**Kick-off: spray disinfection robot**

Our dealers look after clinics, schools and offices that still disinfect rooms by hand. They are asking for an indoor robot that drives itself round a building and fills each room with disinfectant mist. It is a mid-priced product: cost counts, but dealers lose more on a failed visit than on a dearer part. Plan for 120 a year.

**The job**
- Carry 13 litres and give 2.4 litres of mist an hour, for 3 hours on a charge, driving at up to 0.7 m/s.
- The mist must hang in the air, not wet the desks. Release it all round, above 1 m.
- The liquid is ready-mixed and mildly corrosive. If the flow from the tank ever fails to shut off, nothing may reach the floor or the electronics.

**The building**
- Turn round within a 750 mm circle and stay under 1.4 m tall, so that people see over it.
- Climb 1:12 ramps and cross 12.7 mm thresholds bevelled 1 in 2.
- Stop from full speed within 500 mm on the level.
- Weigh at most 45 kg empty; two people lift it into a van.

**People**
- Survive 60 N forward or backward on the screen and 30 N down on the mist outlets. A 150 N blow on the emergency stop must not tip it.
- Cleaners fill it below 900 mm and take the tank off without tools.
- Dealers change the battery with the robot standing, using hand tools.

**Must fit**
- Our charging dock: two sprung contacts, 90 and 110 mm above the floor on the rear centre line, 24 V, 5 A, up to 20 mm off sideways.
- The 10.1 inch touch panel computer that dealers already stock, with VESA 75 mounting.

We are a small sheet-metal and plastics workshop. Tooling money covers a few small steel moulds, none the size of a body panel, and two fitters build every machine.

## Design

I start with the numbers that size the machine. At the mass limit it weighs 45 + 13 = 58 kg. A 1:12 ramp then takes 58 × 9.81 × (0.083 + 0.02 rolling) = 59 N. Running for 3 hours uses 7.2 of the 13 litres, so the battery sets the shift, not the tank.

**Fog that hangs**

A pump with nozzles is simple, but its drops are large enough to wet desks. I choose ultrasonic discs under a shallow bath, with a blower to lift the fog. Six 20 mm discs of 31 W take 186 W and must each make 0.4 litre an hour. With driving and computing the robot draws 280 W, so a 24 V, 40 Ah pack gives 960 / 280 = 3.4 hours.

The tank could sit low in the base with a pump. But wheels, battery and computers fill the 191 mm between the chassis plates, and a pump is one more part to corrode. I put the tank above the bath and let it drain down. The price is a higher centre of gravity, so the 8 kg battery goes as low as it can.

The fog rises through a 48 mm PVC pipe that runs straight through the tank. Four curved arms spread it at about 1.2 m.

A float valve holds the bath 34 to 37 mm deep. A full tank stands 380 mm over its 3 mm nozzle and pushes with 3.7 kPa × 7 mm² = 0.026 N. Each further millimetre of float immersion adds 0.0106 N × 46/12 = 0.04 N at the pad, so the float can close it. I don't trust one soft seat, so a normally closed solenoid valve above it shuts whenever no mist is made. If the float valve weeps while misting, a standpipe spills at 47 mm into a drip tray. The tray holds about a litre, more than the bath, and either of its two leak sensors stops the mist and closes the solenoid. One at the rear isn't enough: facing down a 1:12 ramp, liquid that brims at the front reaches back only 17.8 × 12 = 214 mm, and that sensor starts at 260 mm. So the second sits at the front.

**Turning, gripping and stopping**

The outlets sweep a radius of 277 mm about a mast 47 mm ahead of the axle. With the driven axle in the middle, the robot turns within 2 × (277 + 47) = 648 mm. An axle 150 mm further back would need 948 mm and fail. So there are two driven wheels in the middle and four bought casters, two at each end.

Rigid middle wheels would lift clear over a dip. Each therefore rides in a bent steel carrier on two 12 mm aluminium guides (hard anodising isn't in the model yet and must be added), with 12 mm of travel down and 13 mm up. Four soft springs of 0.8 N/mm, compressed 53 mm, press with 42 N each. With about 50 N of wheel weight, the tyres carry some 218 N.

The ramp needs 59 × 0.07 / 2 = 2.1 N m a wheel. Gearless hub motors rated at 4 N m, 12 N m peak, do this without a gearbox, and 96 rpm on 140 mm tyres gives 0.7 m/s. The 6001 and 6003 bearings hardly notice 110 N. At the axle block, 110 N × 30 mm bends the hollow 16 mm C45 axle to about 9 MPa. Two M5 set screws on a flat stop the axle turning; I want those tested with repeated reversals.

Grip is tighter than torque. Polyurethane tyres, with a grip of 0.4, would hold 218 N × 0.4 = 87 N on a dry floor and perhaps 60 N on a misted one: no margin on a misted ramp, and too little for a threshold from a standstill. So the tyres are soft rubber with a grip of 0.6, which gives 218 N × 0.6 = 131 N dry and perhaps 131 × 60 / 87 = 90 N misted. The price is faster wear.

Braking is held to 1 m/s² and capped at 60 N, because harder braking would lift the rear casters. From 0.7 m/s that takes 0.25 m plus reaction time.

**A screen people will lean on**

Hanging the screen on the mast would trap the tank. Instead two steel tubes, 20 × 30 × 2 mm, stand on the top plate inside plastic sleeves, with a steel bracket between them for the VESA holes. A 60 N pull near one side puts about 35 N m into one tube: 24 MPa there, and about 72 MPa in its 4 mm foot. Three aluminium wedges carry the plastic housing, so a hand on it loads neither bezel nor glass.

An emergency stop on the screen would be easy to reach, but 150 N at 0.9 m is 135 N m and would throw the robot over. On the deck behind the shroud, the blow goes down near the rear casters.

**What 120 a year allows**

The chassis is laser-cut S235: two 4 mm plates joined by turned 6061 columns. Holes for the guides are reamed in both plates, so that the carriers run true. Brackets are 2 to 4 mm sheet with simple bends.

Shroud, front cover, screen housing and drip tray are vacuum-formed ABS, which needs draft and round edges but only cheap tools. Skirt and atomizer case are ABS strip bent hot round a form. Deck, bezel and lid are routed.

I spend the mould money on three small pieces: the bath and its hood in PP, whose seats and bosses must seal, and the arm, needed 480 times a year. The tank is rotomoulded PP round its chimney. The mist hub and air duct are printed in PA12.

The discs' driver board stands upright on a heat sink ahead of the bath, out of the drips. A fan draws from under the case and a duct sends all its air through the fins.

Motors, driver, lidar, computer, panel, battery, solenoid valve and sensors are bought.

**Leads, hoses and taking it apart**

Wheel leads leave through the hollow axles and loop for the suspension. Screen leads climb inside the post tubes. Leads from the shroud hang in drip loops over the tray. The tray's hose ends in a self-closing coupling behind a hole in the skirt.

Assembly runs upward: wheel modules over the guides, lidar and top plate, post tubes, then deck with shroud, posts and screen. The skirt comes up from below. What needs service goes in last: atomizer from the front, tank from behind, battery through the rear hatch.

To remove the tank, drain it through its own coupling, unscrew the mast by turning the head, slide the lid forward, lift the tank 4 mm off its pegs and draw it backward. To change the battery, take out four hatch screws and four bulkhead screws, all from behind, and unplug the leads.

**Check against the brief**

- Capacity: met. The tank holds about 16 litres to the brim, for 13.
- Mist rate and droplet size: to be tested on real discs.
- Run time: met by calculation, 3.4 hours; 3 hours leave 960 / 3 − 280 = 40 W for the wheel brakes and the second valve. That is a new pack: even without them, one that has lost more than an eighth of its capacity misses 3 hours. A larger pack, or the capacity at which dealers change it, has to be settled. Speed: met, 0.7 m/s.
- Release height: met, 1.2 m. Overall height: met, 1,230 mm. Turning circle: met, 648 mm.
- Empty mass: budget 37 kg; I now expect nearer 40. Both are under 45, but the longer base and the wheel brakes come on top; to be weighed.
- Ramp: met on a dry floor. Misted, it is perhaps 90 N of grip against 59 N; to be tested.
- Threshold: missed from a standstill on a misted floor. The front casters carry about 200 N full, and a 1-in-2 bevel asks for half of that plus 10 N of drag, 110 N in all, against 90 N of misted grip. There it must be taken rolling, at 0.3 m/s or more; to be tested. The tyres climb the same bevel, which asks for a grip above 0.5, against 90 / 218 = 0.41 misted. A tread that gives it, and the spring force to match, must be worked out before release. Dry, 131 N beats the 110 N, though the springs ease as the front climbs, so a standing start is to be tested.
- Stopping: on the level, braking leaves 0.25 m of the 0.5 m, so it is met if the robot reacts within 0.25 / 0.7 = 0.36 s; to be tested. At 58 kg, down a 1:12 ramp, braking takes 0.7² / 2 × 58 / (60 + 11 − 47) = 0.6 m.
- Screen, 60 N: the posts hold, because even at the upper corner 46 N m puts only about 95 MPa in one foot, against S235's 235; top plate, housing and joints to be tested. Backward at the screen's upper edge, it is missed when empty: 60 N × 1.0 m = 60 N m against 390 N × 161 mm = 63 N m, and the robot leans back 5° before its sprung wheels leave the floor, which costs more than that margin. Forward, with the wheels held, it is missed too: the robot tips first, at about 45 N. The base must grow longer, with its casters further out; how far has to be worked out with the lean, within 750 mm and 45 kg.
- Outlets, 30 N: about 2 MPa in the arm; its bond in the hub is to be tested.
- Stop button: met. 150 N × 59 mm = 9 N m at worst, on the button's far edge. The empty robot's 390 N × 161 mm, less the tyres' 218 N × 146 mm, leaves about 31 N m that hold the front casters down.
- Leaks: met when one valve fails. On a 1:12 ramp, facing up or down, the lower leak sensor gets wet before the liquid at the tray's end is 30 / 12 = 2.5 mm deep, far below the rim. Missed if both fail at once, because a full tank then overfills the one-litre tray. A second normally closed valve, shut by the sensors alone, must go above the first. The tank's floor must rise some 40 mm to make room for it, within the 13 litres and the 900 mm for filling; how the case and the mast follow has to be worked out. The materials need a soak test in the disinfectant.
- Filling: met, at 789 mm. Tank access: met, by hand alone. Battery access: met, a 150 × 175 mm pack through a 182 × 194 mm opening.
- Panel: fits, on VESA holes 75 mm apart. Dock: fits, with strips 80 mm wide at 90 and 110 mm, for 20 mm either way. At 5 A a flat battery needs some 8 hours, so it charges overnight.
- Cost and the two fitters' hours: not worked out yet; both are needed before the first batch.

Weak spots:
- With the wheels held, about 20 N forward on the empty robot's screen lifts the rear casters, and about 45 N would tip it.
- There is no friction brake. Without power the shorted motors let it creep on a ramp, so it parks on the level. It can also be stopped on a ramp, so each wheel needs a spring-applied brake of about 2 N m, above the slope's 47 × 0.07 / 2 = 1.6 N m; its place in the wheel module has to be worked out. If power fails at speed, their 2 × 2 / 0.07 = 57 N comes on top of the shorted motors' drag; whether the rear casters then stay down is to be tested.
- The stop button is only about 330 mm above the floor. A second one must sit at hand height, facing up, where a blow can't tip the robot; the place has to be worked out.
- Computers, lidar and wheels are workshop jobs, because the skirt is one piece.

The model that follows doesn't have these changes yet. The longer base, wheel brakes, second feed valve, upper stop button, new tread and springs, and hard-anodised guides must be in, and the battery's capacity settled, before we release it.

design.py (build123d, millimetres) builds the pieces and their assembly, and ends with product, the parts list, where each made piece names the folder of its shop programs. Its other words: bodies: what moves as one, the first standing still; joins: how the copies of a body hold; joints: a tree, each at 0 in the pose drawn; stops: copies that meet at the end of a range; rolls: how it runs on the floor; springs: their two ends; cables: drawn only; order: each copy with the way it comes from, and how far; show: about six seconds of the product at work; along: threaded on before the wire is fixed; carries: the load of its use; yearly: how many are made in a year; spec: the ratings, loads, sizes and flows of such a product; drives: what moves each axis; tools: tool points with their payload. Part 1 of 4:

FILE: design.py
"""Spray disinfection robot: a differential-drive base that carries an ultrasonic atomizer, a 13 litre tank and a four-arm mist head.

It drives toward -y; +x is its left side.
"""

import math
from functools import cache

from build123d import *


UP = (Align.CENTER, Align.CENTER, Align.MIN)
DOWN = (Align.CENTER, Align.CENTER, Align.MAX)
TAP_DRILL = {3: 2.5, 4: 3.3, 5: 4.2, 6: 5.0, 12: 11.0}  # M12 is fine, x 1
CLEAR = {3: 3.4, 4: 4.5, 5: 5.5, 6: 6.6}
SINK = {3: 6.8, 4: 9.0}  # countersinks for ISO 10642
CLINCH = {3: 4.2, 4: 5.4, 5: 6.4}  # holes for self-clinching nuts
LEAD_IN = 0.5
JOINT_GAP = 0.1  # at the trimmed rim of a formed shell
SEAM = 0.5  # round a cover that comes off


def four(x, y):
    return [(x, y), (-x, y), (-x, -y), (x, -y)]


def pair(x, y):
    return [(x, y), (-x, y)]


def circle(radius, count, start=0):
    turns = [math.radians(start + 360 * k / count) for k in range(count)]
    return [(radius * math.cos(a), radius * math.sin(a)) for a in turns]


# ---- Base covers
WIDTH, LENGTH, HEIGHT, CORNER = 380, 430, 1230, 95
SKIRT_Z, BAND_Z, DECK_Z = 35, 276, 293
SKIRT_T, DECK_T, DECK_EDGE = 3, 12, 5
DECK_TOP, SKIRT_H = DECK_Z + DECK_T, BAND_Z - SEAM - SKIRT_Z
DECK_SCREWS = four(147, 181)
DECK_BORE, DECK_BORE_DEPTH = 7.5, 5
SLOT_Y, SLOT_Z0, SLOT_Z1 = -108, 120, 159
LINER_T, LINER_INSET = 2, 3.5
LUG_L, LUG_W, LUG_T = 24, 16, 8
SIDE_LUG_Y, END_LUG_X = 108, 80
HATCH, HATCH_R = (181, 193), 4  # in the back wall
LED_H, LED_T, LED_GAP, LED_LEAD_X, LED_LEAD_D = 10, 2, 3, 16, 6  # it shines outward over the gap
LED_INSET, LED_WALL, BAND_H = SKIRT_T + LED_GAP + LED_T, 1.5, DECK_Z - BAND_Z
STOP_AT, STOP_D, STOP_DEPTH = (0, 185), 22, 34  # on the deck behind the shroud, where a blow goes straight down into the rear casters
STOP_HOLE, STOP_PANEL, STOP_POCKET, STOP_SPACER_X = 22.3, 6, 36, 35  # the deck is thinned for its nut, and rests on a spacer at each side

# ---- Chassis
PLATE_INSET, BOTTOM_Z, BOTTOM_T, TOP_Z, TOP_T = 4, 66, 4, 261, 4
BOTTOM_TOP, TOP_TOP = BOTTOM_Z + BOTTOM_T, TOP_Z + TOP_T
FRAME_H = TOP_Z - BOTTOM_TOP
COLUMN_D, COLUMNS = 16, four(173, 90)
PILLAR_D = 10
THREAD_DEPTH = {4: 12, 6: 15}
DRILL_PAST = 4
BRACKET_T = 2
HARNESS_D, GROMMETS = 32, pair(130, 125)  # beside the drip tray, and over no board
DRAIN_BARB, BARB_HOLE = (12, 10, 10), 12.5  # its thread's diameter and length, and the barb's length
COUPLING_AT, COUPLING, COUPLING_HOLE = (-163, 108, 130), (18, 22), 22  # the drain ends behind a hole in the skirt's right side, and is shut until a hose is plugged in
DRAIN_BRACKET, DRAIN_BRACKET_HOLES = (26, 24, 73), [(16, 7), (16, -7)]  # width, foot and height
HOSE_BORE, HOSE_D = 8, 11
SADDLES, SADDLE, SADDLE_HOLE = four(134, 74), (33, 31, 5), 5
CASTERS, CASTER_HOLES = pair(114, 164) + pair(-94, -168), four(19, 19)  # rear and front; the front ones as far ahead as they can swivel inside the skirt
CASTER_D, CASTER_W, CASTER_TRAIL, CASTER_PLATE, CASTER_PLATE_T = 50, 20, 18, 52, 2.5
BATTERY, BATTERY_Y = (150, 240, 175), 18.5  # it slides in from behind, between pillars and stays and under the straps, against two stops
STRAP_X, STRAP_Y, STRAP_W, PAD_T = 81, (-84, 98), 20, 5
BATTERY_STOPS, BULKHEAD_PADS = pair(50, BATTERY_Y - (BATTERY[1] + PILLAR_D) / 2), (86, 226)  # the bulkhead squeezes its pads, at these heights, to 3.5
BULKHEAD_Y, BULKHEAD_W, BULKHEAD_H, BULKHEAD_FLANGE = 142, 176, FRAME_H - 3, 24  # it slides in clear of the top plate's screws
STAY, STAY_DROP = (10, 12, 30), 23
STAYS = pair(STRAP_X, BULKHEAD_Y - STAY[1] / 2)
FINGER_X, FINGER_W, FINGER_LIP, FINGER_ROOT, FINGER_TAPER = 56, 20, 20, 54, 30  # the bulkhead's four fingers reach back to the hatch
HATCH_SCREWS = four(FINGER_X, FRAME_H / 2 - 12)
HATCH_Y, HATCH_Z = LENGTH / 2 - SKIRT_T, BOTTOM_TOP + FRAME_H / 2
DRIVER, DRIVER_FOOT, DRIVER_Z, DRIVER_HOLES = (150, 97, 31), 4, 128, four(70, 30)
DRIVER_TERMINALS = pair(52, -20) + pair(52, 25)  # the motors below; supply and CAN above
POWER_BOARD, POWER_Z, POWER_HOLES = (150, 70), 216, four(70, 30)
BOARD_T, STANDOFF_H, STANDOFF_D, STUD_D = 1.6, 8, CLINCH[3], 4
CHARGE_BLOCK, CHARGE_Z, CHARGE_SCREWS = (88, 55, 15), 100, [(0, 22), (0, -22)]  # it comes off with the hatch
CONTACT, CONTACT_PITCH, CONTACT_SCREW_X = (80, 12, 3), 20, 32
CONTACTS, CONTACT_PLAY = [(0, CONTACT_PITCH / 2), (0, -CONTACT_PITCH / 2)], 0.3
CONTACT_SLEEVE, CONTACT_SLEEVE_HOLE = (6, 3.2, 16), 6.2  # it stands proud of the block, so a lead's nut clamps metal only
CRIMP_RING, CRIMP_BARREL, CRIMP_REACH = (6, 3.2, 0.8), (3.9, 2.3, 5), 11  # ring terminal DIN 46234 3-2.5
SONAR_D, SONAR_Z, FRONT_SONAR_X, REAR_SONAR_X, DOCK_EYE_D = 19, 140, 115, 70, 16
FLOOR_SENSORS, REAR_SENSOR_Z = pair(95, -192), 228  # two look out of the slot's roof, at the floor from 150 to 850 ahead of the casters; one looks down from the hatch
FLOOR_SENSOR, FLOOR_SENSOR_RIM, FLOOR_SENSOR_NOSE, FLOOR_SENSOR_DIP = (16, 20, 14), (4, 1.2), 7, 33  # the dip is measured from its panel
FLOOR_SENSOR_HOLE = (FLOOR_SENSOR[0] + 0.4, FLOOR_SENSOR[1] + 0.4, 1)

# ---- Lidar and computers
LIDAR_Y, LIDAR_D, LIDAR_HEAD_D = -168, 76, 64
LIDAR_Z, LIDAR_BASE_H, LIDAR_HEAD_H = 104, 22, 27
LIDAR_HOLES = four(20, 20)
HAT_W, HAT_L, HAT_FOOT, HAT_SCREW_X, HAT_HOLE = 76, 64, 19, 50, 18
FLOOR_POSTS = pair(63, -188) + pair(70, -125)
ROOF_POSTS = pair(70, -188) + pair(112, -122)
COMPUTER, COMPUTER_Y, COMPUTER_HOLES, STACK_H = (100, 80), -152, four(43, 29), 35
COMPUTER_SOCKETS, RADAR, RADAR_Y = (-16, 0, 16), (30, 8, 24), -203

# ---- Hub wheel, along its own axis with +z outward
WHEEL_X, WHEEL_D, TYRE_W, TYRE_EDGE = 148, 140, 44, 10
WHEEL_Z = WHEEL_D / 2
DRUM_D, DRUM_BORE, DRUM_STEP = 116, 104, 100
DRUM_MOUTH, DRUM_LEDGE, DRUM_FLOOR, DRUM_FACE, DRUM_BOSS, DRUM_BOSS_D = -16, 12, 16, 20, 27, 38
OUTER_BEARING, INNER_BEARING = (12, 28, 8), (17, 35, 10)  # 6001 and 6003
COVER_T, COVER_SPIGOT, COVER_BOSS, COVER_BOSS_D, COVER_BORE = 4, 2, -27, 45, 30
COVER_FACE, COVER_INSIDE = DRUM_MOUTH - COVER_T, DRUM_MOUTH + COVER_SPIGOT
COVER_SCREWS, COVER_THREAD = circle(55, 6), 8
DRUM_RELIEF_D, DRUM_RELIEF = 24, 1
CODE_RING, CODE_SEAT, ENCODER_LEAD_R = (52, 40, 2), 1, 22.5
STATOR_D, STATOR_BORE, STATOR_Z, STATOR_SLOTS, MAGNETS = 93, 20, (-5, 10), 27, 30
AXLE_END, AXLE_SHOULDER, AXLE_D, AXLE_COLLAR, AXLE_NECK = -55, -30, 16, 23, 16
AXLE_BORE, AXLE_FLAT, AXLE_FLAT_L, LEAD_Z, LEAD_D = 9, 7, 22, -9.5, 7.8
FIT, PRESS, TYRE_GRIP, END_FLOAT = 0.02, 0.04, 3, 0.3

# ---- Suspension
GUIDE_D, GUIDE_X, GUIDE_Y = 12, 106, 55
GUIDES = [(GUIDE_X, GUIDE_Y), (GUIDE_X, -GUIDE_Y), (-GUIDE_X, -GUIDE_Y), (-GUIDE_X, GUIDE_Y)]
PILOT_D, PILOT_L, PILOT_PLAY, GUIDE_THREAD = 8.5, 2.5, 0.03, 18  # each guide stands in reamed holes of both plates
DROOP, BUMP = 12, 13
CARRIER_Z, CARRIER_H, CARRIER_L, CARRIER_T, CARRIER_BACK, CARRIER_FRONT = 90, 70, 142, 4, -23, 13
BUSH_D, BUSH_BORE, BUSH_FLANGE, BUSH_FLANGE_T = 16, 12.3, 26, 3
BLOCK, BLOCK_SCREW_Y, SET_SCREW_X = (25, 50, 38), 17, 5.5
BLOCK_X = WHEEL_X + AXLE_SHOULDER - BLOCK[0] / 2
SPRING_D, SPRING_WIRE, SPRING_COILS, SPRING_FREE, SPRING_L = 24, 1.8, 12, 113, 60  # 42 N each as fitted and 32 N at full droop; the casters carry 44 % of the empty robot
SPRING_Z = CARRIER_Z + CARRIER_H + BUSH_FLANGE_T
BUFFER_D, BUFFER_T = 19, 8
SEAT_D, SEAT_BORE, SEAT_FLANGE, SEAT_FLANGE_T = 19, 12.2, 26, 4
SEAT_SPIGOT, SEAT_RISE = SPRING_L - BUMP - BUFFER_T, TOP_Z - SPRING_Z - SPRING_L
WHEEL_BAY_X, WHEEL_BAY_Y, BLOCK_BAY_X, BLOCK_BAY_Y = 119, 76, 74, 30

# ---- Shroud and front cover
SHROUD_TOP, SHROUD_T, SHROUD_CORNER, SHROUD_EDGE = 465, 2.7, (8, 12), 10  # the corners at the front and at the back
SHROUD_BLEND, BLEND_SUNK = 10, 1  # sides and back flare into the deck
SHROUD_H = SHROUD_TOP - DECK_TOP
SHROUD_FOOT = (160, -154, 150, 162)  # half width and y at the front, then at the back
SHROUD_HEAD = (157, -151, 140, 90)
SHROUD_KNEE = -105
SLOPE = math.degrees(math.atan2(SHROUD_FOOT[3] - SHROUD_HEAD[3], SHROUD_H))
SWITCH_AT, SWITCH_D = (0, 80), 19  # on the sloping back
SPEAKER_AT, GRILLE_D, ANTENNA_UP = (48, 72), 4, 140
GRILLE = [(SPEAKER_AT[0] + u, SPEAKER_AT[1] + v) for u, v in [(0, 0), *circle(8, 6), *circle(16, 12)]]
VENT_D, VENT_PITCH, VENT_GRID, LOUVRES = 7, 11, (4, 9), pair(102, 70)  # the cooling air leaves here, under the louvres' blades
VENTS = [(u + p.position.X, v + p.position.Y) for u, v in LOUVRES for p in GridLocations(VENT_PITCH, VENT_PITCH, *VENT_GRID)]
BLADE, LOUVRE_T, LOUVRE_RIM = (9, 7), 1.2, 3  # a blade reaches down over its row and out from the wall, and drips on the next
DECK_SLOT, DECK_SLOT_Y, REAR_RADAR_Y = (40, 12), 115, 132  # for the shroud's leads; it drains into the drip tray
COVER_WALL, COVER_BOW, LEDGE_DRAFT, LEDGE_CUT = 2.4, 30, 2, 5.5
FRONT_Y, FRONT_LEAN = SHROUD_FOOT[1], math.degrees(math.atan2(SHROUD_HEAD[1] - SHROUD_FOOT[1], SHROUD_H))
COVER_FOOT = [(x, FRONT_Y - out) for x, out in ((152, 0), (128, 17), (88, 27.5), (0, COVER_BOW))]
COVER_HEAD = [(x, FRONT_Y - out) for x, out in ((138, 0), (118, 19), (82, 29), (0, COVER_BOW + 0.5))]
CLIP_X, CLIP_W, CLIP_END, CLIP_PINS = 130, 12, 10, [(133, 25), (133, 80)]  # the front cover hangs on four ball pins, and pulls off by its window
CLIP_NECK, CLIP_BALL, CLIP_HOLE, CLIP_BORE, CLIP_LIP = 4.2, 5.4, 7, 4, (10, 1.5)  # the last three are the grommet's
WINDOW, WINDOW_R, WINDOW_Z = (55, 112), 16, 366
PANEL, PANEL_Z = (64, 104, 2), 381
KNOB_D, KNOB_H, KNOB_EDGE, KNOB_Z, KNOB_RIM = 38, 15, 2, 381, (40, 1.5)
LAMP_Z, LAMP_D, LAMP_FLANGE, TICK_Z, TICK = 357, 3, 3.8, 408, (4, 0.6, 0.3)
KNOB_BORE, KNOB_RECESS, KNOB_SET = (6.05, 12.5), (14, 3), 9

# ---- Posts and screen
POST, POST_R, POST_WALL = (30, 46), 8, 2.5
POST_X, POST_Y, POST_TOP, LEAN = 142, -128, 797, 0.7
CORE, CORE_WALL, CORE_TOP, CORE_PLAY = (20, 30), 2, 870, 0.3
CORE_SCREW_Z, CORE_SCREW_HOLE = (816, 831), 5.5  # the play lets the screen be set down on the posts
FOOT, FOOT_HOLES, FOOT_BORE = (44, 76), four(14, 29), 15
CORE_Z = TOP_TOP + BOTTOM_T
HOUSING_W, HOUSING_FACE, HOUSING_T, HOUSING_R, BEZEL_T, BEZEL_EDGE = 306, 201, 2.55, 9, 10, 8
HOUSING_NOSE, HOUSING_BACK_L, HOUSING_BACK = (-184, 810), 183, 9.5  # y and z; the back's length and lean
SCREEN_TILT, GLASS, GLASS_R, DISPLAY_AREA = 23.3, (258, 182, 3), 3, (217, 136)  # 10.1 inches
SCREEN_BODY, SCREEN_SOCKET_X, VESA = (236, 156, 20), 70, 75  # VESA 75 x 75, M4
CORE_BLOCK, CORE_BLOCK_UP, CORE_BLOCK_TAPS = (12, 50), 36, [(0, 16)]  # wedges that the housing's back is screwed to, one on each core
STEM_BLOCK, STEM_BLOCK_TAPS, WEDGE_FLOOR, WEDGE_BORE = (96, 20), pair(20, 0), 4, 8.2  # and one on the bracket, under the screen's upper screws
CAMERA_AT, LIGHT_SENSOR_AT = (0, 80), (48, 85)
ACCESS, ACCESS_D = pair(72, 90), 50  # behind the screen's plugs
BRACKET_BAR = (290, 12, 41)  # its length, and its lower and upper edge over the posts' top
STEM_T, STEM_ROOT, STEM_W, STEM_TAPER = 3, 244, 96, (-45, -15)  # the taper's ends are measured from the screen's middle

# ---- Atomizer, about the mast's axis
MAST_Y = -47
CASE, CASE_R, CASE_T, CASE_TOP = (250, 256), 38, 3, 480
CASE_GAP, FLOOR_T, STRIPE_T = 1.5, 6, 6
CASE_SEAL = (2.2, 5)  # shroud and front cover squeeze it to the gap, so that spills run off outside
FLOOR_TOP = DECK_Z + FLOOR_T
CASE_FEET, CASE_PILLARS = four(104, 55), four(104, 100)
CHAMBER_V, CHAMBER_RIM, CHAMBER, CHAMBER_R, PP_WALL, DRAFT = 26, 414, (144, 164, 69), 14, 2.5, 1
FLANGE, FLANGE_R, FLANGE_T, ROOT_R = (170, 190), 16, 3, 0.8
GASKET_T, COLLAR_D, COLLAR_H, INSERT = 3, 8, 2, (4, 4)  # the collars stop the squeeze at a third
CHAMBER_PILLARS = [(x, CHAMBER_V + y) for x, y in four(78, 58)]
HOOD_SCREWS = [(x, CHAMBER_V + y) for x, y in four(30, 88) + pair(78, 0)]
DISCS, DISC_D, DISC_H, DISC_OPEN = circle(34, 6, 30), 27, 6, 17  # 20 mm discs in silicone rings
WELL_D, WELL_H, DISC_SCREWS, DISC_CLAMP_D = 31.5, 9.5, circle(48, 6), 108
DRAIN_AT, DRAIN_BORE, DRAIN_DEPTH, DRAIN_HOLE = (-53, 42), 14.8, 14, 20
STANDPIPE, STANDPIPE_FOOT, STANDPIPE_GRIP = (18, 9, 137), (14.6, 12), (14, 5)  # outside, bore and height; diameters and lengths
OVERFLOW_D, OVERFLOW_UP, BELL, BELL_L = 8, 51, (27.4, 22.6), 48  # it spills 10 above the working level; the bell dips 12 under it and keeps the mist in
HOOD_Z = CHAMBER_RIM + COLLAR_H
FUNNEL_D, FUNNEL_H, THROAT_D, NECK_D, NECK_H = 104, 25, 42, 53.5, 45
INLET_AT, INLET_D, SPIGOT_D, NOZZLE, NOZZLE_L = (-46, 82), 18, 12, (7, 4.6, 3), 10  # the nozzle's root, tip and bore
VALVE_Z, VALVE_D, VALVE_BORE, VALVE_THREAD, VALVE_CORE = 20, 28, 4, (12, 8), 10.8  # a solenoid valve over the float valve shuts the tank off whenever no mist is made
PIVOT_U, PIVOT_DROP, FLOAT_SWING, LEVER_W, FLOAT = -58, 15, 10, 12, (36, 30, 27)
BLOWER_AT, BLOWER, BLOWER_MOUTH = (22, 82), (54, 28), (26, 28)
BLOWER_AXIS, BLOWER_EAR, EAR_T, BLOWER_BRACKET = (-14, 32), 22, 4, (76, 25, 59)  # the axis is measured from the mouth
LEVEL_AT, LEVEL_STEM, LEVEL_FLOAT, LEVEL_TRAVEL = (54, 82), 65, (20, 20), 7  # it switches 26 above the chamber's floor, and the valve holds 34 to 37
SINK_V, SINK_Z, SINK_SIZE = -112, 411, (150, 110, 22)  # it stands upright ahead of the chamber: its fins' tips and its middle
SINK_BASE, FIN_T, FINS, FIN_PITCH, OUTER_FIN = 5, 1.5, 21, 6, 10
SINK_HOLES, SINK_MOUNTS, SINK_THREAD, THERMAL_PAD_T = four(70, 49), four(70, 35), 8, 0.5
TRANSISTOR, TRANSISTOR_Y = (10, 9.2, 4.4), 14  # D2PAK
CLAMP_BAR, CLAMP_SCREWS, CLAMP_PAD_T, CLAMP_SLEEVE = (150, 12, 6), pair(70, TRANSISTOR_Y), 2, (6, 6)  # the sleeves stop the pad's squeeze at a fifth: about 25 N a transistor
BOOST_AT, BOOST, BOOST_HOLES = (22, 84), (74, 74, 30), pair(42, 0)
FAN, FAN_T, FAN_BORE, FAN_V, FAN_HOLES = 60, 15, 56, -91.5, four(25, 25)  # it draws from under the floor
GUARD_BARS, GUARD_BAR, GUARD_PITCH = 4, 3, 11.5  # they keep fingers out of the fan
DUCT_T, DUCT_PLAY, DUCT_KNEE, DUCT_EAR, DUCT_SCREWS = 2, 0.3, 22, (10, 12, 6), pair(81.5, -108) + pair(81.5, -70)
LEAD_WINDOW, LEAD_WINDOW_AT, WEEP_D, WEEPS = (30, 42), (-51, 97), 8, pair(60, -45)  # in the floor, over the tray
TRAY, TRAY_Y, TRAY_R, TRAY_T, TRAY_DRAFT, TRAY_DRAIN = (196, 312, 20), -26, 20, 2.2, 5, (-82, 66)  # it holds a litre, more than the chamber
LEAK_SENSOR, LEAK_SPOTS = (24, 16, 8), [(6, 88), (44, -162)]  # one at each end of the tray, so that the lower one gets wet first on a ramp

# ---- Tank, mast and head
TANK_Z, TANK_TOP, TANK_HEAD, TANK_T, TANK_EDGE = CASE_TOP + STRIPE_T, 786, (242, 248), 3.5, 4
TANK_H = TANK_TOP - TANK_Z
TANK_LEAN = math.degrees(math.atan2((CASE[1] - TANK_HEAD[1]) / 2, TANK_H))
GAUGE, GAUGE_T, GAUGE_Z = (16, 192), 3, 613
CHIMNEY, FILLER_V, FILLER_D, OUTLET_D = (56, 50), 76, 46, 16
PEGS, PEG_D, PEG_TAPER, PEG_SHANK, PEG_PLAY = pair(75, -20), 26, 24, 12, 1
TANK_LIFT, NOSE_D, DOCK_H = 4, 26, 5  # drained, without its lid, and lifted off its pegs and outlet seal by this much, the tank slides out backward with 7 to spare
TANK_DRAIN_UP = 17  # in its back
LID, LID_R, LID_EDGE = (220, 226, 6), 28, 3
MAST_D, MAST_WALL = 48, 3
PIPE_PITCH, MAST_THREAD, MAST_ENGAGED, MAST_COLLAR = 2, 22, 14, (55, 14)  # M48 x 2; the thread takes up 3 either way in the tank's height
SOCKET_D, SOCKET_FLANGE, SOCKET_SCREWS = 58, (84, 8), circle(36, 4, 45)
SOCKET_THREAD, SOCKET_RELIEF, SOCKET_WEB, SOCKET_TAIL = 11, 14, 17, 34  # depths under the seat
SOCKET_BORE, TAIL_D, SOCKET_SEAL = 40, 47.7, -29
GROOVE_DEPTH, GROOVE_W = 1.55, 2.8  # a cord of 2 is squeezed by a fifth
FILLER_THREAD, FILLER_NECK, FILLER_FLANGE = 40, 12, (54, 3)  # M40 x 2
PLUG_HEAD, PLUG_L, PLUG_RELIEF, PLUG_VENT, WASHER_SQUEEZED = (54, 16), 14, (37, 4), 2.5, 2.1
LID_TOP = TANK_TOP + LID[2]
HUB_D, HUB_H, HUB_NECK, HUB_T = 110, 36, (53, 18), 2.5
PLENUM_D = 60
HUB_Z = HEIGHT - HUB_H
ARM_R, ARM_ROOT, ARM_TIP, ARM_TURN = 350, 5.5, 44, -48  # an arc through the mast's axis; angles along it; the head's turn
ARM_W, ARM_H, ARM_T, ARM_LIFT = (49, 68), 27, 2, 3

# ---- Plugs on the circuit boards
POWER_PLUGS = {"charge": (-60, -20), "battery": (-44, -20), "main switch": (-28, -22), "stop button": (-12, -22), "drives": (8, -20), "atomizer": (24, -20),
               "computer": (38, -26), "screen": (50, -26), "control": (-8, 30.8)}
CONTROL_PLUGS = {"wheel driver": (30, 34), "light": (44, 15), "deck sensors": (14, 34), "atomizer": (1, 34), "rear sensors": (-12, 34), "supply": (-29, 34),
                 "left sensor": (28, -34), "left floor sensor": (14, -34), "front sensor": (0, -34), "right floor sensor": (-14, -34), "right sensor": (-28, -34), "computer": (44, 0)}
OSCILLATOR_PLUGS = {"supply": (-56, 47), "level switch": (-43, 47), "blower": (-32, 47), "valve": (8, 47), "control": (22, 47), "knob": (40, 47), "fan": (56, 47)}
STAGES = [22 * (k - 2.5) for k in range(6)]
STAGE_PLUG_Y = 30


def post_x(z):
    """The middle of the left post, which leans inward."""
    return POST_X - (z - SHROUD_TOP) * math.tan(math.radians(LEAN))


def step(point, length, degrees):
    """A point further on, at an angle from straight up toward the back."""
    return point[0] + length * math.sin(math.radians(degrees)), point[1] + length * math.cos(math.radians(degrees))


def facing(point, way, x=None):
    """A place whose z points that way."""
    return Plane(origin=point, x_dir=x, z_dir=way).location


def slanted(point, degrees, back=False):
    """A plane through (0, y, z) that leans back by an angle, with y up along it; it faces the front or the back."""
    sign = -1 if back else 1
    a = math.radians(degrees)
    return Plane(origin=(0, *point), x_dir=(sign, 0, 0), z_dir=(0, -sign * math.cos(a), sign * math.sin(a)))


SHROUD_FRONT, SHROUD_BACK = slanted((FRONT_Y, 0), FRONT_LEAN), slanted((SHROUD_FOOT[3], 0), -SLOPE, back=True)
SCREEN = slanted(step((HOUSING_NOSE[0], HOUSING_NOSE[1] - POST_TOP), HOUSING_FACE / 2, SCREEN_TILT), SCREEN_TILT)
GAUGE_PLANE = slanted(step((-CASE[1] / 2, 0), GAUGE_Z - TANK_Z, TANK_LEAN), TANK_LEAN)
TANK_DRAIN_PLANE = slanted(step((CASE[1] / 2, 0), TANK_DRAIN_UP, -TANK_LEAN), -TANK_LEAN, back=True)
LUG_X, LUG_Y = WIDTH / 2 - SKIRT_T - LUG_W / 2, LENGTH / 2 - SKIRT_T - LUG_W / 2
SKIRT_LUGS = [(p, 90) for p in four(LUG_X, SIDE_LUG_Y)] + [(p, 0) for p in four(END_LUG_X, LUG_Y)]
HOUSING_REAR = slanted((POST_Y + POST[1] / 2, 0), HOUSING_BACK, back=True)
FEET = pair(post_x(CORE_Z), POST_Y)


# ======================================================================== Chassis

def footprint(inset=0.0):
    """The base's outline."""
    with BuildSketch() as outline:
        RectangleRounded(WIDTH - 2 * inset, LENGTH - 2 * inset, CORNER - inset)
    return outline.sketch


def around(centres, offsets):
    return [(x + u, y + v) for x, y in centres for u, v in offsets]


CASTER_SCREWS, FOOT_SCREWS, HAT_SCREWS, LUG_SCREWS = around(CASTERS, CASTER_HOLES), around(FEET, FOOT_HOLES), pair(HAT_SCREW_X, LIDAR_Y), [p for p, _ in SKIRT_LUGS]
DRAIN_SCREWS = around([COUPLING_AT[:2]], DRAIN_BRACKET_HOLES)
BOTTOM_TAPS = HAT_SCREWS + DRAIN_SCREWS + LUG_SCREWS  # M4
STRAP_POSTS = [p for y in STRAP_Y for p in pair(STRAP_X, y)]
BOTTOM_POSTS = STRAP_POSTS + FLOOR_POSTS + STAYS + BATTERY_STOPS
SPACERS = DECK_SCREWS + around([(0, MAST_Y)], CASE_FEET) + pair(STOP_SPACER_X, STOP_AT[1])


def make_bottom_plate():
    with BuildPart() as plate:
        with BuildSketch() as outline:
            add(footprint(PLATE_INSET))
            for bay_x, bay_y in ((WHEEL_BAY_X, WHEEL_BAY_Y), (BLOCK_BAY_X, BLOCK_BAY_Y)):
                with Locations(*pair(bay_x + WIDTH / 2, 0)):
                    Rectangle(WIDTH, 2 * bay_y, mode=Mode.SUBTRACT)
            fillet([v for v in outline.vertices() if abs(v.Y) <= WHEEL_BAY_Y + 1], 5)
            for d, places in ((CLEAR[6], COLUMNS), (PILOT_D, GUIDES), (CLEAR[4], BOTTOM_POSTS), (CLINCH[5], CASTER_SCREWS), (4, BOTTOM_TAPS)):
                with Locations(*places):
                    Circle(d / 2, mode=Mode.SUBTRACT)
        extrude(amount=BOTTOM_T)
    return plate.part


def make_top_plate():
    with BuildPart() as plate:
        with BuildSketch():
            add(footprint(PLATE_INSET))
            with Locations(*pair(158, 0)):  # the cooling air comes up here
                RectangleRounded(30, 120, 10, mode=Mode.SUBTRACT)
            for d, places in ((CLEAR[6], COLUMNS), (PILOT_D, GUIDES), (CLEAR[4], SPACERS + ROOF_POSTS + STAYS), (FOOT_BORE, FEET), (HARNESS_D, GROMMETS),
                              (BARB_HOLE, around([(0, TRAY_Y)], [TRAY_DRAIN])), (SADDLE_HOLE, SADDLES), (CLINCH[5], FOOT_SCREWS)):
                with Locations(*places):
                    Circle(d / 2, mode=Mode.SUBTRACT)
        extrude(amount=TOP_T)
    return plate.part


def tapped_hole(size, depth):
    """The room of a blind thread and its tap drill, from z = 0 down."""
    r, drilled = TAP_DRILL[size] / 2, depth + DRILL_PAST
    with BuildPart(mode=Mode.PRIVATE) as room:
        with BuildSketch(Plane.XZ):
            Polygon((0, 0), (0, -drilled - 0.6 * r), (r, -drilled), (r, -depth), (size / 2, -depth), (size / 2, 0), align=None)
        revolve(axis=Axis.Z)
    return room.part


def rod(d, length, size):
    """A round bar, tapped at both ends, or right through if it is short."""
    with BuildPart() as bar:
        Cylinder(d / 2, length, align=UP)
        chamfer(bar.edges().filter_by(GeomType.CIRCLE), LEAD_IN)
        if length < 2 * (THREAD_DEPTH[size] + DRILL_PAST):
            Hole(size / 2)
        else:
            with Locations(Location((0, 0, length)), Location((0, 0, 0), (180, 0, 0))):
                add(tapped_hole(size, THREAD_DEPTH[size]), mode=Mode.SUBTRACT)
    return bar.part


RODS = {  # diameter, length and thread
    "column": (COLUMN_D, FRAME_H, 6),
    "spacer": (PILLAR_D, DECK_Z - TOP_TOP, 4),
    "floor_post": (PILLAR_D, SLOT_Z0 - LINER_T - BOTTOM_TOP, 4),
    "roof_post": (PILLAR_D, TOP_Z - SLOT_Z1 - LINER_T, 4),
    "chamber_pillar": (PILLAR_D, CHAMBER_RIM - FLANGE_T - FLOOR_TOP, 4),
    "long_pillar": (PILLAR_D, CASE_TOP - FLOOR_TOP, 4),
}


def make_column():
    return rod(*RODS["column"])


def make_guide():
    pilot = PILOT_D - PILOT_PLAY
    with BuildPart() as guide:
        Cylinder(GUIDE_D / 2, FRAME_H, align=UP)
        with Locations((0, 0, -PILOT_L)):
            Cylinder(pilot / 2, FRAME_H + 2 * PILOT_L, align=UP)
        chamfer(rims(guide, (GUIDE_D, 0), (GUIDE_D, FRAME_H), (pilot, -PILOT_L), (pilot, FRAME_H + PILOT_L)), 0.3)
        with Locations(Location((0, 0, FRAME_H + PILOT_L)), Location((0, 0, -PILOT_L), (180, 0, 0))):
            add(tapped_hole(6, GUIDE_THREAD), mode=Mode.SUBTRACT)
    return guide.part


def make_spacer():
    return rod(*RODS["spacer"])


def make_floor_post():
    return rod(*RODS["floor_post"])


def make_roof_post():
    return rod(*RODS["roof_post"])


def make_chamber_pillar():
    return rod(*RODS["chamber_pillar"])


def make_long_pillar():
    return rod(*RODS["long_pillar"])


def bent(points, t):
    """The section of a sheet that is bent along these middle-line corners, with an inside radius of one thickness."""
    with BuildSketch(mode=Mode.PRIVATE) as section:
        with BuildLine() as middle:
            FilletPolyline(*points, radius=1.5 * t)
        start = middle.wire()
        across = (start % 0).cross(Vector(0, 0, 1)) * (t / 2)
        add(Shell.sweep(Edge.make_line(start @ 0 - across, start @ 0 + across), start).faces())
    return section.sketch


def make_battery_strap():  # its pad stays 1 clear of the battery, which slides out through the hatch
    with BuildPart() as strap:
        with BuildSketch():
            RectangleRounded(2 * STRAP_X + STRAP_W, STRAP_W, 4)
            with Locations(*pair(STRAP_X, 0)):
                Circle(CLEAR[4] / 2, mode=Mode.SUBTRACT)
        extrude(amount=BOTTOM_T)
    return strap.part


def make_battery_pad():  # drawn before it is squeezed
    with BuildPart() as pad:
        with BuildSketch():
            RectangleRounded(BATTERY[0] - 10, STRAP_W, 4)
        extrude(amount=PAD_T)
    return pad.part


BULKHEAD_STANDOFFS = [(x, POWER_Z - BOTTOM_TOP + z) for x, z in POWER_HOLES]
BULKHEAD_STUDS = [(x, DRIVER_Z - BOTTOM_TOP + z) for x, z in DRIVER_HOLES]
BULKHEAD_EARS = pair(STRAP_X, FRAME_H - STAY_DROP) + pair(STRAP_X, STAY_DROP)
FINGER_L, LIP_NUTS = HATCH_Y - BULKHEAD_Y, [(x, FRAME_H / 2 + z) for x, z in HATCH_SCREWS]
BULKHEAD_HOLES = [(0, STANDOFF_D, BULKHEAD_STANDOFFS), (0, 3, BULKHEAD_STUDS), (0, CLEAR[5], BULKHEAD_EARS), (FINGER_L - BRACKET_T, CLINCH[3], LIP_NUTS)]


def finger_plan(reach):
    """A flange of the bulkhead with its two fingers, from the web's back on."""
    side = [(FINGER_ROOT / 2, BULKHEAD_FLANGE), (FINGER_W / 2, BULKHEAD_FLANGE + FINGER_TAPER), (FINGER_W / 2, reach)]
    with BuildSketch() as plan:
        Rectangle(BULKHEAD_W, BULKHEAD_FLANGE, align=(Align.CENTER, Align.MIN))
        with Locations(*pair(FINGER_X, 0)):
            Polygon(*side, *[(-x, y) for x, y in side[::-1]], align=None)
    return plan.sketch


def make_bulkhead():  # a channel for the wheel driver, the power board and the hatch; four screws from behind hold it, and it holds the battery in
    half = BRACKET_T / 2
    lower = [(FINGER_L - half, FINGER_LIP), (FINGER_L - half, half), (half, half)]
    with BuildPart() as channel:
        with BuildSketch(Plane.YZ):
            add(bent(lower + [(y, BULKHEAD_H - z) for y, z in lower[::-1]], BRACKET_T))
        extrude(amount=BULKHEAD_W / 2, both=True)
        extrude(finger_plan(FINGER_L), amount=BULKHEAD_H, dir=(0, 0, 1), mode=Mode.INTERSECT)
        for y, d, places in BULKHEAD_HOLES:
            with BuildSketch(Plane.XZ.offset(-y)):
                with Locations(*places):
                    Circle(d / 2)
            extrude(amount=-BRACKET_T, mode=Mode.SUBTRACT)
    return channel.part


def make_stay():  # two hang from the top plate and two stand on the bottom one; the bulkhead's web is screwed against them
    with BuildPart() as stay:
        Box(*STAY, align=DOWN)
        add(tapped_hole(4, THREAD_DEPTH[4]), mode=Mode.SUBTRACT)
        with Locations(Location((0, 0, -STAY_DROP), (90, 0, 0))):
            Hole(4 / 2)
    return stay.part


def make_lidar_bracket():
    half, top = BRACKET_T / 2, LIDAR_Z - BOTTOM_TOP - BRACKET_T / 2
    side, toe = HAT_W / 2 - half, HAT_W / 2 + HAT_FOOT
    with BuildPart() as hat:
        with BuildSketch(Plane.XZ):
            add(bent([(-toe, half), (-side, half), (-side, top), (side, top), (side, half), (toe, half)], BRACKET_T))
        extrude(amount=HAT_L / 2, both=True)
        Hole(HAT_HOLE / 2)
        with Locations(*LIDAR_HOLES):
            Hole(CLEAR[3] / 2)
        with Locations(*pair(HAT_SCREW_X, 0)):
            Hole(CLEAR[4] / 2)
    return hat.part


def make_drain_bracket():  # an angle for the drain's coupling
    half, (wide, foot, high) = BRACKET_T / 2, DRAIN_BRACKET
    with BuildPart() as angle:
        with BuildSketch(Plane.XZ):
            add(bent([(foot, half), (half, half), (half, high)], BRACKET_T))
        extrude(amount=wide / 2, both=True)
        with Locations(*DRAIN_BRACKET_HOLES):
            Hole(CLEAR[4] / 2)
        with Locations(Location((0, 0, COUPLING_AT[2] - BOTTOM_TOP), (0, 90, 0))):
            Hole(BARB_HOLE / 2)
    return angle.part


def make_slot_floor():
    """The floor and back wall of the lidar's slot."""
    half = LINER_T / 2
    with BuildPart() as liner:
        with BuildSketch(Plane.YZ):
            add(bent([(-LENGTH / 2, half), (SLOT_Y + half, half), (SLOT_Y + half, SLOT_Z1 - SLOT_Z0 + LINER_T)], LINER_T))
        extrude(amount=WIDTH / 2, both=True)
        extrude(footprint(LINER_INSET), amount=SLOT_Z1, mode=Mode.INTERSECT)
        with Locations((0, LIDAR_Y)):
            Hole(LIDAR_D / 2 + 0.5)
        with Locations(*FLOOR_POSTS):  # flush studs
            Hole(STUD_D / 2)
        with BuildSketch(Plane.XZ.offset(-SLOT_Y)):  # range sensors
            with Locations(*pair(FRONT_SONAR_X, SONAR_Z - SLOT_Z0 + LINER_T)):
                Circle(SONAR_D / 2)
        extrude(amount=-LINER_T, mode=Mode.SUBTRACT)
    return liner.part


def make_slot_roof():  # it carries the computers and the floor sensors
    with BuildPart() as roof:
        with BuildSketch():
            add(footprint(LINER_INSET))
            with Locations((0, SLOT_Y + LINER_T + LENGTH / 2)):
                Rectangle(WIDTH, LENGTH, mode=Mode.SUBTRACT)
            with Locations(*ROOF_POSTS):
                Circle(STUD_D / 2, mode=Mode.SUBTRACT)
            with Locations(*around([(0, COMPUTER_Y)], COMPUTER_HOLES)):
                Circle(STANDOFF_D / 2, mode=Mode.SUBTRACT)
            with Locations(*FLOOR_SENSORS):
                RectangleRounded(*FLOOR_SENSOR_HOLE, mode=Mode.SUBTRACT)
        extrude(amount=LINER_T)
    return roof.part


CONTACT_SCREWS = four(CONTACT_SCREW_X, CONTACT_PITCH / 2)
TERMINAL_SCREWS = [(x, y) for x, y in CONTACT_SCREWS if x < 0]


def make_charge_block():  # behind the hatch; z points out of the back wall
    with BuildPart() as block:
        Box(*CHARGE_BLOCK, align=UP)
        with Locations(*CONTACT_SCREWS, *CHARGE_SCREWS):
            Hole(CLEAR[3] / 2)
        with Locations(*TERMINAL_SCREWS):
            Hole(CONTACT_SLEEVE_HOLE / 2)
    return block.part


def make_charge_contact():
    with BuildPart() as strip:
        with BuildSketch():
            RectangleRounded(*CONTACT[:2], 2)
        extrude(amount=CONTACT[2])
        with Locations(*[(x, y, CONTACT[2]) for x, y in pair(CONTACT_SCREW_X, 0)]):
            CounterSinkHole(CLEAR[3] / 2, SINK[3] / 2, counter_sink_angle=90)
    return strip.part


def make_power_board():
    return bare_board(POWER_BOARD, POWER_HOLES)


def make_control_board():
    return bare_board(COMPUTER, COMPUTER_HOLES)


def make_oscillator_board():
    return bare_board(SINK_SIZE[:2], SINK_HOLES + CLAMP_SCREWS)


def bare_board(size, holes):
    with BuildPart() as board:
        with BuildSketch():
            Rectangle(*size)
            with Locations(*holes):
                Circle(3.2 / 2, mode=Mode.SUBTRACT)
        extrude(amount=BOARD_T)
    return board.part


# ======================================================================== Hub wheel and suspension

AXLE_TIP = DRUM_FLOOR + OUTER_BEARING[2]
AXLE_STEPS = [  # diameter, from, to
    (AXLE_D - FIT, AXLE_END, AXLE_SHOULDER),
    (INNER_BEARING[0] + FIT / 2, AXLE_SHOULDER, COVER_INSIDE),  # k5: this bearing locates the wheel
    (AXLE_COLLAR - 1, COVER_INSIDE, STATOR_Z[0]),
    (STATOR_BORE + PRESS, *STATOR_Z),  # knurled
    (AXLE_NECK, STATOR_Z[1], DRUM_FLOOR - END_FLOAT),
    (OUTER_BEARING[0] - FIT / 2, DRUM_FLOOR - END_FLOAT, AXLE_TIP),  # g6: this one floats
]
AXLE_BORE_END = LEAD_Z + LEAD_D / 2


def make_axle():  # hollow: the phase wires enter from below, the signal lead from above
    with BuildPart() as axle:
        for d, z0, z1 in AXLE_STEPS:
            with Locations((0, 0, z0)):
                Cylinder(d / 2, z1 - z0, align=UP)
        chamfer(rims(axle, *[(AXLE_STEPS[k][0], AXLE_STEPS[k][end]) for k, end in ((0, 1), (3, 2), (5, 2))]), LEAD_IN)
        with BuildSketch(Plane.XZ):
            Polygon((0, AXLE_END), (AXLE_BORE / 2, AXLE_END), (AXLE_BORE / 2, AXLE_BORE_END), (0, AXLE_BORE_END + 0.3 * AXLE_BORE), align=None)
        revolve(axis=Axis.Z, mode=Mode.SUBTRACT)
        with Locations(Location((0, 0, LEAD_Z), (90, 0, 0))):
            Hole(LEAD_D / 2)
        with Locations((0, -AXLE_FLAT - AXLE_D / 2, AXLE_END)):
            Box(AXLE_D, AXLE_D, AXLE_FLAT_L, align=UP, mode=Mode.SUBTRACT)
    return axle.part


def rims(part, *places):
    """The circular edges at these (diameter, z)."""
    return [e for e in part.edges().filter_by(GeomType.CIRCLE) if any(abs(2 * e.radius - d) + abs(e.arc_center.Z - z) < 1e-3 for d, z in places)]


DRUM_SEAT_D, COVER_SEAT_D = OUTER_BEARING[1] - FIT, INNER_BEARING[1] - FIT  # N7

DRUM_BORES = [(DRUM_BORE, DRUM_LEDGE), (DRUM_STEP, DRUM_FLOOR - CODE_SEAT), (CODE_RING[0] + 2 * FIT, DRUM_FLOOR), (DRUM_SEAT_D, AXLE_TIP), (DRUM_RELIEF_D, AXLE_TIP + DRUM_RELIEF)]


def make_drum():  # the motor's rotor and the wheel's rim, knurled for the tyre
    with BuildPart() as drum:
        with Locations((0, 0, DRUM_MOUTH)):
            Cylinder(DRUM_D / 2, DRUM_FACE - DRUM_MOUTH, align=UP)
            Cylinder(DRUM_BOSS_D / 2, DRUM_BOSS - DRUM_MOUTH, align=UP)
            for d, z in DRUM_BORES:
                Cylinder(d / 2, z - DRUM_MOUTH, align=UP, mode=Mode.SUBTRACT)
        chamfer(rims(drum, (DRUM_D, DRUM_FACE), (DRUM_BOSS_D, DRUM_BOSS), (DRUM_BORE, DRUM_MOUTH), (DRUM_SEAT_D, DRUM_FLOOR)), LEAD_IN)
        with Locations(*[Location((x, y, DRUM_MOUTH), (180, 0, 0)) for x, y in COVER_SCREWS]):
            add(tapped_hole(3, COVER_THREAD), mode=Mode.SUBTRACT)
    return drum.part


COVER_SPIGOT_D, COVER_D, COVER_SEAT = DRUM_BORE - 2 * FIT, DRUM_D - 0.4, COVER_INSIDE - INNER_BEARING[2]


def make_wheel_cover():
    with BuildPart() as cover:
        with Locations((0, 0, COVER_INSIDE)):
            Cylinder(COVER_SPIGOT_D / 2, COVER_SPIGOT, align=DOWN)
            Cylinder(COVER_BOSS_D / 2, COVER_INSIDE - COVER_BOSS, align=DOWN)
        with Locations((0, 0, COVER_FACE)):
            Cylinder(COVER_D / 2, COVER_T, align=UP)
        with Locations((0, 0, COVER_INSIDE)):
            CounterBoreHole(COVER_BORE / 2, COVER_SEAT_D / 2, INNER_BEARING[2])
        chamfer(rims(cover, (COVER_SPIGOT_D, COVER_INSIDE), (COVER_SEAT_D, COVER_INSIDE), (COVER_BOSS_D, COVER_BOSS)), LEAD_IN)
        with Locations(*COVER_SCREWS):
            Hole(CLEAR[3] / 2)
    return cover.part


def make_tyre():  # drawn before it is stretched over the drum
    with BuildPart() as tyre:
        Cylinder(WHEEL_D / 2, TYRE_W)
        fillet(tyre.edges().filter_by(GeomType.CIRCLE), TYRE_EDGE)
        Hole((DRUM_D - TYRE_GRIP) / 2)
    return tyre.part


def make_stator():  # laminations and coils on a cast centre with a window; three Hall sensors sit in its slots and face the magnets
    with BuildPart() as stator:
        with BuildSketch(Plane.XY.offset(-8)):
            Circle(STATOR_D / 2)
            Circle(29, mode=Mode.SUBTRACT)
            with PolarLocations(41, STATOR_SLOTS, 180 / STATOR_SLOTS):
                Rectangle(14, 2, mode=Mode.SUBTRACT)
        extrude(amount=18)
        with Locations((0, 0, 1)), PolarLocations(38.5, STATOR_SLOTS):
            Box(9, 7, 25)
        with Locations((0, 0, STATOR_Z[0])):
            Cylinder(30, STATOR_Z[1] - STATOR_Z[0], align=UP)
        Hole(STATOR_BORE / 2)
        with Locations((0, ENCODER_LEAD_R - 2)):
            Hole(11 / 2)
        chamfer(rims(stator, (STATOR_BORE, STATOR_Z[0])), 0.3)
    return stator.part


def make_magnet_ring():  # a steel ring lined with magnets
    with BuildPart() as ring:
        with BuildSketch():
            Circle(DRUM_BORE / 2 - FIT)
            Circle(STATOR_D / 2 + 0.5, mode=Mode.SUBTRACT)
            with PolarLocations(STATOR_D / 2 + 1, MAGNETS):
                Rectangle(4, 1.5, mode=Mode.SUBTRACT)
        extrude(amount=-22)
        chamfer(rims(ring, (DRUM_BORE - 2 * FIT, 0)), LEAD_IN)
    return ring.part


def make_wheel_encoder():  # incremental; the axle's neck centres it, and a recess in the drum its ring
    with BuildPart() as board:
        Cylinder(27, BOARD_T, align=UP)
        Hole((AXLE_NECK + 0.05) / 2)
        with Locations((0, -sum(CODE_RING[:2]) / 4, BOARD_T)):
            Box(6, 5, 1.9, align=UP)
    return board.part


def ring(outer, bore, length, edge=0.0):
    with BuildPart() as tube:
        Cylinder(outer / 2, length, align=UP)
        Hole(bore / 2)
        if edge:
            chamfer(tube.edges().filter_by(GeomType.CIRCLE), edge)
    return tube.part


def make_carrier():  # its origin lies midway between the guides
    half = CARRIER_T / 2
    with BuildPart() as channel:
        with BuildSketch(Plane.XZ):
            add(bent([(CARRIER_FRONT, half), (CARRIER_BACK + half, half), (CARRIER_BACK + half, CARRIER_H - half), (CARRIER_FRONT, CARRIER_H - half)], CARRIER_T))
        extrude(amount=CARRIER_L / 2, both=True)
        with Locations((0, GUIDE_Y), (0, -GUIDE_Y)):
            Hole(BUSH_D / 2)
        with Locations(*[(BLOCK_X - GUIDE_X, s * BLOCK_SCREW_Y, CARRIER_T) for s in (1, -1)]):
            Cylinder(CLINCH[5] / 2, CARRIER_T, align=DOWN, mode=Mode.SUBTRACT)
    return channel.part


BLOCK_BORE_Z = WHEEL_Z - CARRIER_Z + BLOCK[2]


def make_axle_block():
    with BuildPart() as block:
        Box(*BLOCK, align=UP)
        with Locations(Location((0, 0, BLOCK_BORE_Z), (0, 90, 0))):
            Hole(AXLE_D / 2)
        chamfer(block.edges().filter_by(GeomType.CIRCLE).group_by(Axis.X)[-1], 0.3)
        with Locations((0, BLOCK_SCREW_Y), (0, -BLOCK_SCREW_Y)):
            Hole(CLEAR[5] / 2)
        with Locations(*pair(SET_SCREW_X, 0)):
            Cylinder(5 / 2, BLOCK_BORE_Z, align=UP, mode=Mode.SUBTRACT)
    return block.part


def make_bush():  # it passes through both of the carrier's flanges, and the spring keeps it in
    with BuildPart() as bush:
        Cylinder(BUSH_FLANGE / 2, BUSH_FLANGE_T, align=DOWN)
        Cylinder((BUSH_D + 2 * PRESS) / 2, CARRIER_H, align=UP)
        Hole(BUSH_BORE / 2)
        chamfer(rims(bush, (BUSH_D + 2 * PRESS, CARRIER_H)), LEAD_IN)
    return bush.part


def make_spring_seat():  # its spigot guides the spring and backs the upper buffer
    with BuildPart() as seat:
        Cylinder(SEAT_D / 2, SEAT_SPIGOT, align=DOWN)
        Cylinder(SEAT_D / 2, SEAT_RISE, align=UP)
        Cylinder(SEAT_FLANGE / 2, SEAT_FLANGE_T, align=UP)
        Hole(SEAT_BORE / 2)
        chamfer(rims(seat, (SEAT_D, -SEAT_SPIGOT), (SEAT_D, SEAT_RISE)), LEAD_IN)
    return seat.part


def make_spring():
    return ring(SPRING_D, SPRING_D - 2 * SPRING_WIRE, SPRING_L)


def make_buffer():  # it grips its guide
    return ring(BUFFER_D, GUIDE_D - 0.2, BUFFER_T)


# ======================================================================== Covers

HATCH_OPENING = (HATCH[0] + 2 * SEAM, HATCH[1] + 2 * SEAM, HATCH_R + SEAM)


def make_skirt():  # it is screwed on from below, and drops off past the wheels
    with BuildPart() as skirt:
        extrude(footprint(), amount=SKIRT_H)
        extrude(footprint(SKIRT_T), amount=SKIRT_H, mode=Mode.SUBTRACT)
        with Locations((0, SLOT_Y - LENGTH / 2, SLOT_Z0 - SKIRT_Z)):
            Box(WIDTH, LENGTH, SLOT_Z1 - SLOT_Z0, align=UP, mode=Mode.SUBTRACT)
        with BuildSketch(Plane.XZ.offset(-LENGTH / 2)):
            with Locations((0, HATCH_Z - SKIRT_Z)):
                RectangleRounded(*HATCH_OPENING)
        extrude(amount=SKIRT_T, mode=Mode.SUBTRACT)
        with BuildSketch(Plane.YZ.offset(-WIDTH / 2)):  # for the drain hose
            with Locations((COUPLING_AT[1], COUPLING_AT[2] - SKIRT_Z)):
                Circle(COUPLING_HOLE / 2)
        extrude(amount=SKIRT_T, mode=Mode.SUBTRACT)
    return skirt.part


HATCH_SINKS = HATCH_SCREWS + around([(0, CHARGE_Z - HATCH_Z)], CHARGE_SCREWS)


def make_hatch():  # over the fuses, the wheel driver and the battery
    with BuildPart() as hatch:
        with BuildSketch():
            RectangleRounded(*HATCH, HATCH_R)
            with Locations((0, CHARGE_Z - HATCH_Z)), Locations(*CONTACTS):
                RectangleRounded(CONTACT[0] + 2 * CONTACT_PLAY, CONTACT[1] + 2 * CONTACT_PLAY, 2, mode=Mode.SUBTRACT)
            with Locations((0, REAR_SENSOR_Z - HATCH_Z)):
                RectangleRounded(*FLOOR_SENSOR_HOLE, mode=Mode.SUBTRACT)
            with Locations(*pair(REAR_SONAR_X, SONAR_Z - HATCH_Z)):
                Circle(SONAR_D / 2, mode=Mode.SUBTRACT)
            with Locations((0, SONAR_Z - HATCH_Z)):
                Circle(DOCK_EYE_D / 2, mode=Mode.SUBTRACT)
        extrude(amount=SKIRT_T)
        with Locations(*[(x, y, SKIRT_T) for x, y in HATCH_SINKS]):
            CounterSinkHole(CLEAR[3] / 2, SINK[3] / 2, counter_sink_angle=90)
    return hatch.part


def make_lug():  # bonded inside the skirt
    with BuildPart() as lug:
        with BuildSketch():
            RectangleRounded(LUG_L, LUG_W, 2)
            Circle(CLEAR[4] / 2, mode=Mode.SUBTRACT)
        extrude(amount=LUG_T)
    return lug.part


def make_light_band():
    with BuildPart() as band:
        extrude(footprint(), amount=BAND_H)
        extrude(footprint(SKIRT_T), amount=BAND_H, mode=Mode.SUBTRACT)
    return band.part


def make_light_carrier():  # a white wall under the deck, which carries the LED strip and throws its light back into the band
    with BuildPart() as wall:
        extrude(footprint(LED_INSET), amount=BAND_H)
        extrude(footprint(LED_INSET + LED_WALL), amount=BAND_H, mode=Mode.SUBTRACT)
        with BuildSketch(Plane.XZ):
            with Locations((LED_LEAD_X, BAND_H / 2)):
                Circle(LED_LEAD_D / 2)
        extrude(amount=-LENGTH / 2, mode=Mode.SUBTRACT)
    return wall.part


def make_led_strip():  # its back is stuck on the carrier, and its ends stop 20 apart at the rear
    with BuildPart() as strip:
        extrude(footprint(LED_INSET - LED_T), amount=LED_H)
        extrude(footprint(LED_INSET - 0.1), amount=LED_H, mode=Mode.SUBTRACT)
        with Locations((0, LENGTH / 2)):
            Box(20, 20, LED_H, align=UP, mode=Mode.SUBTRACT)
    return strip.part


def case_plan(grow=0.0):
    """The outline of the atomizer and the tank's foot."""
    with BuildSketch() as outline:
        RectangleRounded(CASE[0] + 2 * grow, CASE[1] + 2 * grow, CASE_R + grow)
    return outline.sketch


def make_deck():
    with BuildPart() as deck:
        extrude(footprint(), amount=DECK_T)
        fillet(deck.edges().group_by(Axis.Z)[-1], DECK_EDGE)
        with BuildSketch() as opening:
            with Locations((0, MAST_Y)):
                add(case_plan(CASE_GAP))
            with Locations((0, DECK_SLOT_Y)):
                SlotOverall(*DECK_SLOT)
            with Locations(*pair(136, POST_Y)):
                RectangleRounded(39, CORE[1] + 8, 5)
        extrude(amount=DECK_T, mode=Mode.SUBTRACT)
        with Locations(*[(x, y, DECK_T) for x, y in DECK_SCREWS]):
            CounterBoreHole(CLEAR[4] / 2, DECK_BORE / 2, DECK_BORE_DEPTH)
        with Locations(Location((*STOP_AT, 0), (180, 0, 0))):
            CounterBoreHole(STOP_HOLE / 2, STOP_POCKET / 2, DECK_T - STOP_PANEL)
    return deck.part


def shroud_plan(z, wall, corner, flare=0.0):
    """The shroud's outline at a height, or that inside a wall."""
    front_x, front_y, back_x, back_y = (a + (b - a) * z / SHROUD_H for a, b in zip(SHROUD_FOOT, SHROUD_HEAD))
    out, lean = flare - wall, 1 / math.cos(math.radians(SLOPE))
    side = [(front_x + out, front_y + wall), (front_x + out, SHROUD_KNEE), (back_x + out, back_y + flare - wall * lean)]
    with BuildSketch(Plane.XY.offset(z), mode=Mode.PRIVATE) as plan:
        Polygon(*side, *[(-x, y) for x, y in side[::-1]], align=None)
        fillet([v for v in plan.vertices() if v.Y < SHROUD_KNEE - 1], corner - wall)
        fillet([v for v in plan.vertices() if v.Y > 0], SHROUD_CORNER[1] - wall)
    return plan.sketch


@cache
def shroud_body(wall=0.0):
    """The shroud as a solid, or the room inside a wall; its flared foot runs on below the deck's top."""
    waist, top, blend = SHROUD_BLEND - BLEND_SUNK, SHROUD_H - wall, SHROUD_BLEND + wall
    turns = [math.radians(a) for a in range(0, 76, 15)]
    with BuildPart(mode=Mode.PRIVATE) as body:
        loft([shroud_plan(z, wall, SHROUD_CORNER[1]) for z in (waist, top)], ruled=True)
        fillet(body.edges().group_by(Axis.Z)[-1], SHROUD_EDGE - wall)
        square = loft([shroud_plan(z, wall, SHROUD_CORNER[0]) for z in (waist, top)], ruled=True, mode=Mode.PRIVATE)
        add(split(square, Plane.XZ.offset(wall - SHROUD_KNEE), mode=Mode.PRIVATE))  # under the posts
        loft([shroud_plan(waist - blend * math.sin(a), wall, SHROUD_CORNER[0], blend * (1 - math.cos(a))) for a in turns])
    return body.part


SHROUD_MOUTH = CASE[0] / 2 + CASE_GAP  # half the width of its open front, through which the atomizer slides out
CLIP_HOLES = [p for pin in CLIP_PINS for p in pair(*pin)]
CORE_NOTCH = (POST_X + CORE[0] / 2 + 1, CORE[1] + 4)
SHROUD_HOLES = [(SWITCH_D, [SWITCH_AT]), (GRILLE_D, GRILLE), (VENT_D, VENTS)]


def shroud_opening():
    """What is trimmed out of the shroud's top, round the atomizer and the post cores."""
    with BuildSketch() as opening:
        with Locations((0, MAST_Y)):
            add(case_plan(CASE_GAP))
        with Locations((0, MAST_Y - CASE[1] / 4)):
            Rectangle(2 * SHROUD_MOUTH, CASE[1] / 2 + 2 * CASE_GAP)
        with Locations((0, POST_Y)):
            RectangleRounded(2 * CORE_NOTCH[0], CORE_NOTCH[1], 4)
    return opening.sketch


def make_shroud():  # cemented on the deck all round
    with BuildPart() as shroud:
        add(shroud_body())
        add(shroud_body(SHROUD_T), mode=Mode.SUBTRACT)
        split(bisect_by=Plane.XY.offset(JOINT_GAP))
        with BuildSketch(Plane.XY.offset(-1)):
            add(shroud_opening())
        extrude(amount=SHROUD_H + 2, mode=Mode.SUBTRACT)
        with BuildSketch(SHROUD_BACK):  # main switch, speaker and vents
            for d, places in SHROUD_HOLES:
                with Locations(*places):
                    Circle(d / 2)
        extrude(amount=2 * SHROUD_T, both=True, mode=Mode.SUBTRACT)
        with BuildSketch(SHROUD_FRONT):  # for the front cover's grommets
            with Locations(*CLIP_HOLES):
                Circle(CLIP_HOLE / 2)
        extrude(amount=2 * SHROUD_T, both=True, mode=Mode.SUBTRACT)
    return shroud.part


def make_louvre():  # z = 0 on the shroud's back, y up its slope; it sheds what is spilt over the vents
    (wide, high), (reach, out), t = (n * VENT_PITCH for n in VENT_GRID), BLADE, LOUVRE_T
    with BuildPart() as louvre:
        with BuildSketch(Plane.YZ):
            with Locations(((VENT_PITCH - reach) / 2, out / 2)), GridLocations(VENT_PITCH, 0, VENT_GRID[1], 1):
                SlotCenterToCenter(math.hypot(reach, out), t, rotation=-math.degrees(math.atan2(out, reach)))
        extrude(amount=wide / 2, both=True)
        split(bisect_by=Plane.XY)
        with BuildSketch():
            RectangleRounded(wide + 2 * LOUVRE_RIM, high + 2 * LOUVRE_RIM, 2)
            Rectangle(wide - 2 * t, high, mode=Mode.SUBTRACT)
        extrude(amount=t)
        with Locations(*pair((wide - t) / 2, 0)):
            Box(t, high + 2 * t, out + t, align=UP)
    return louvre.part
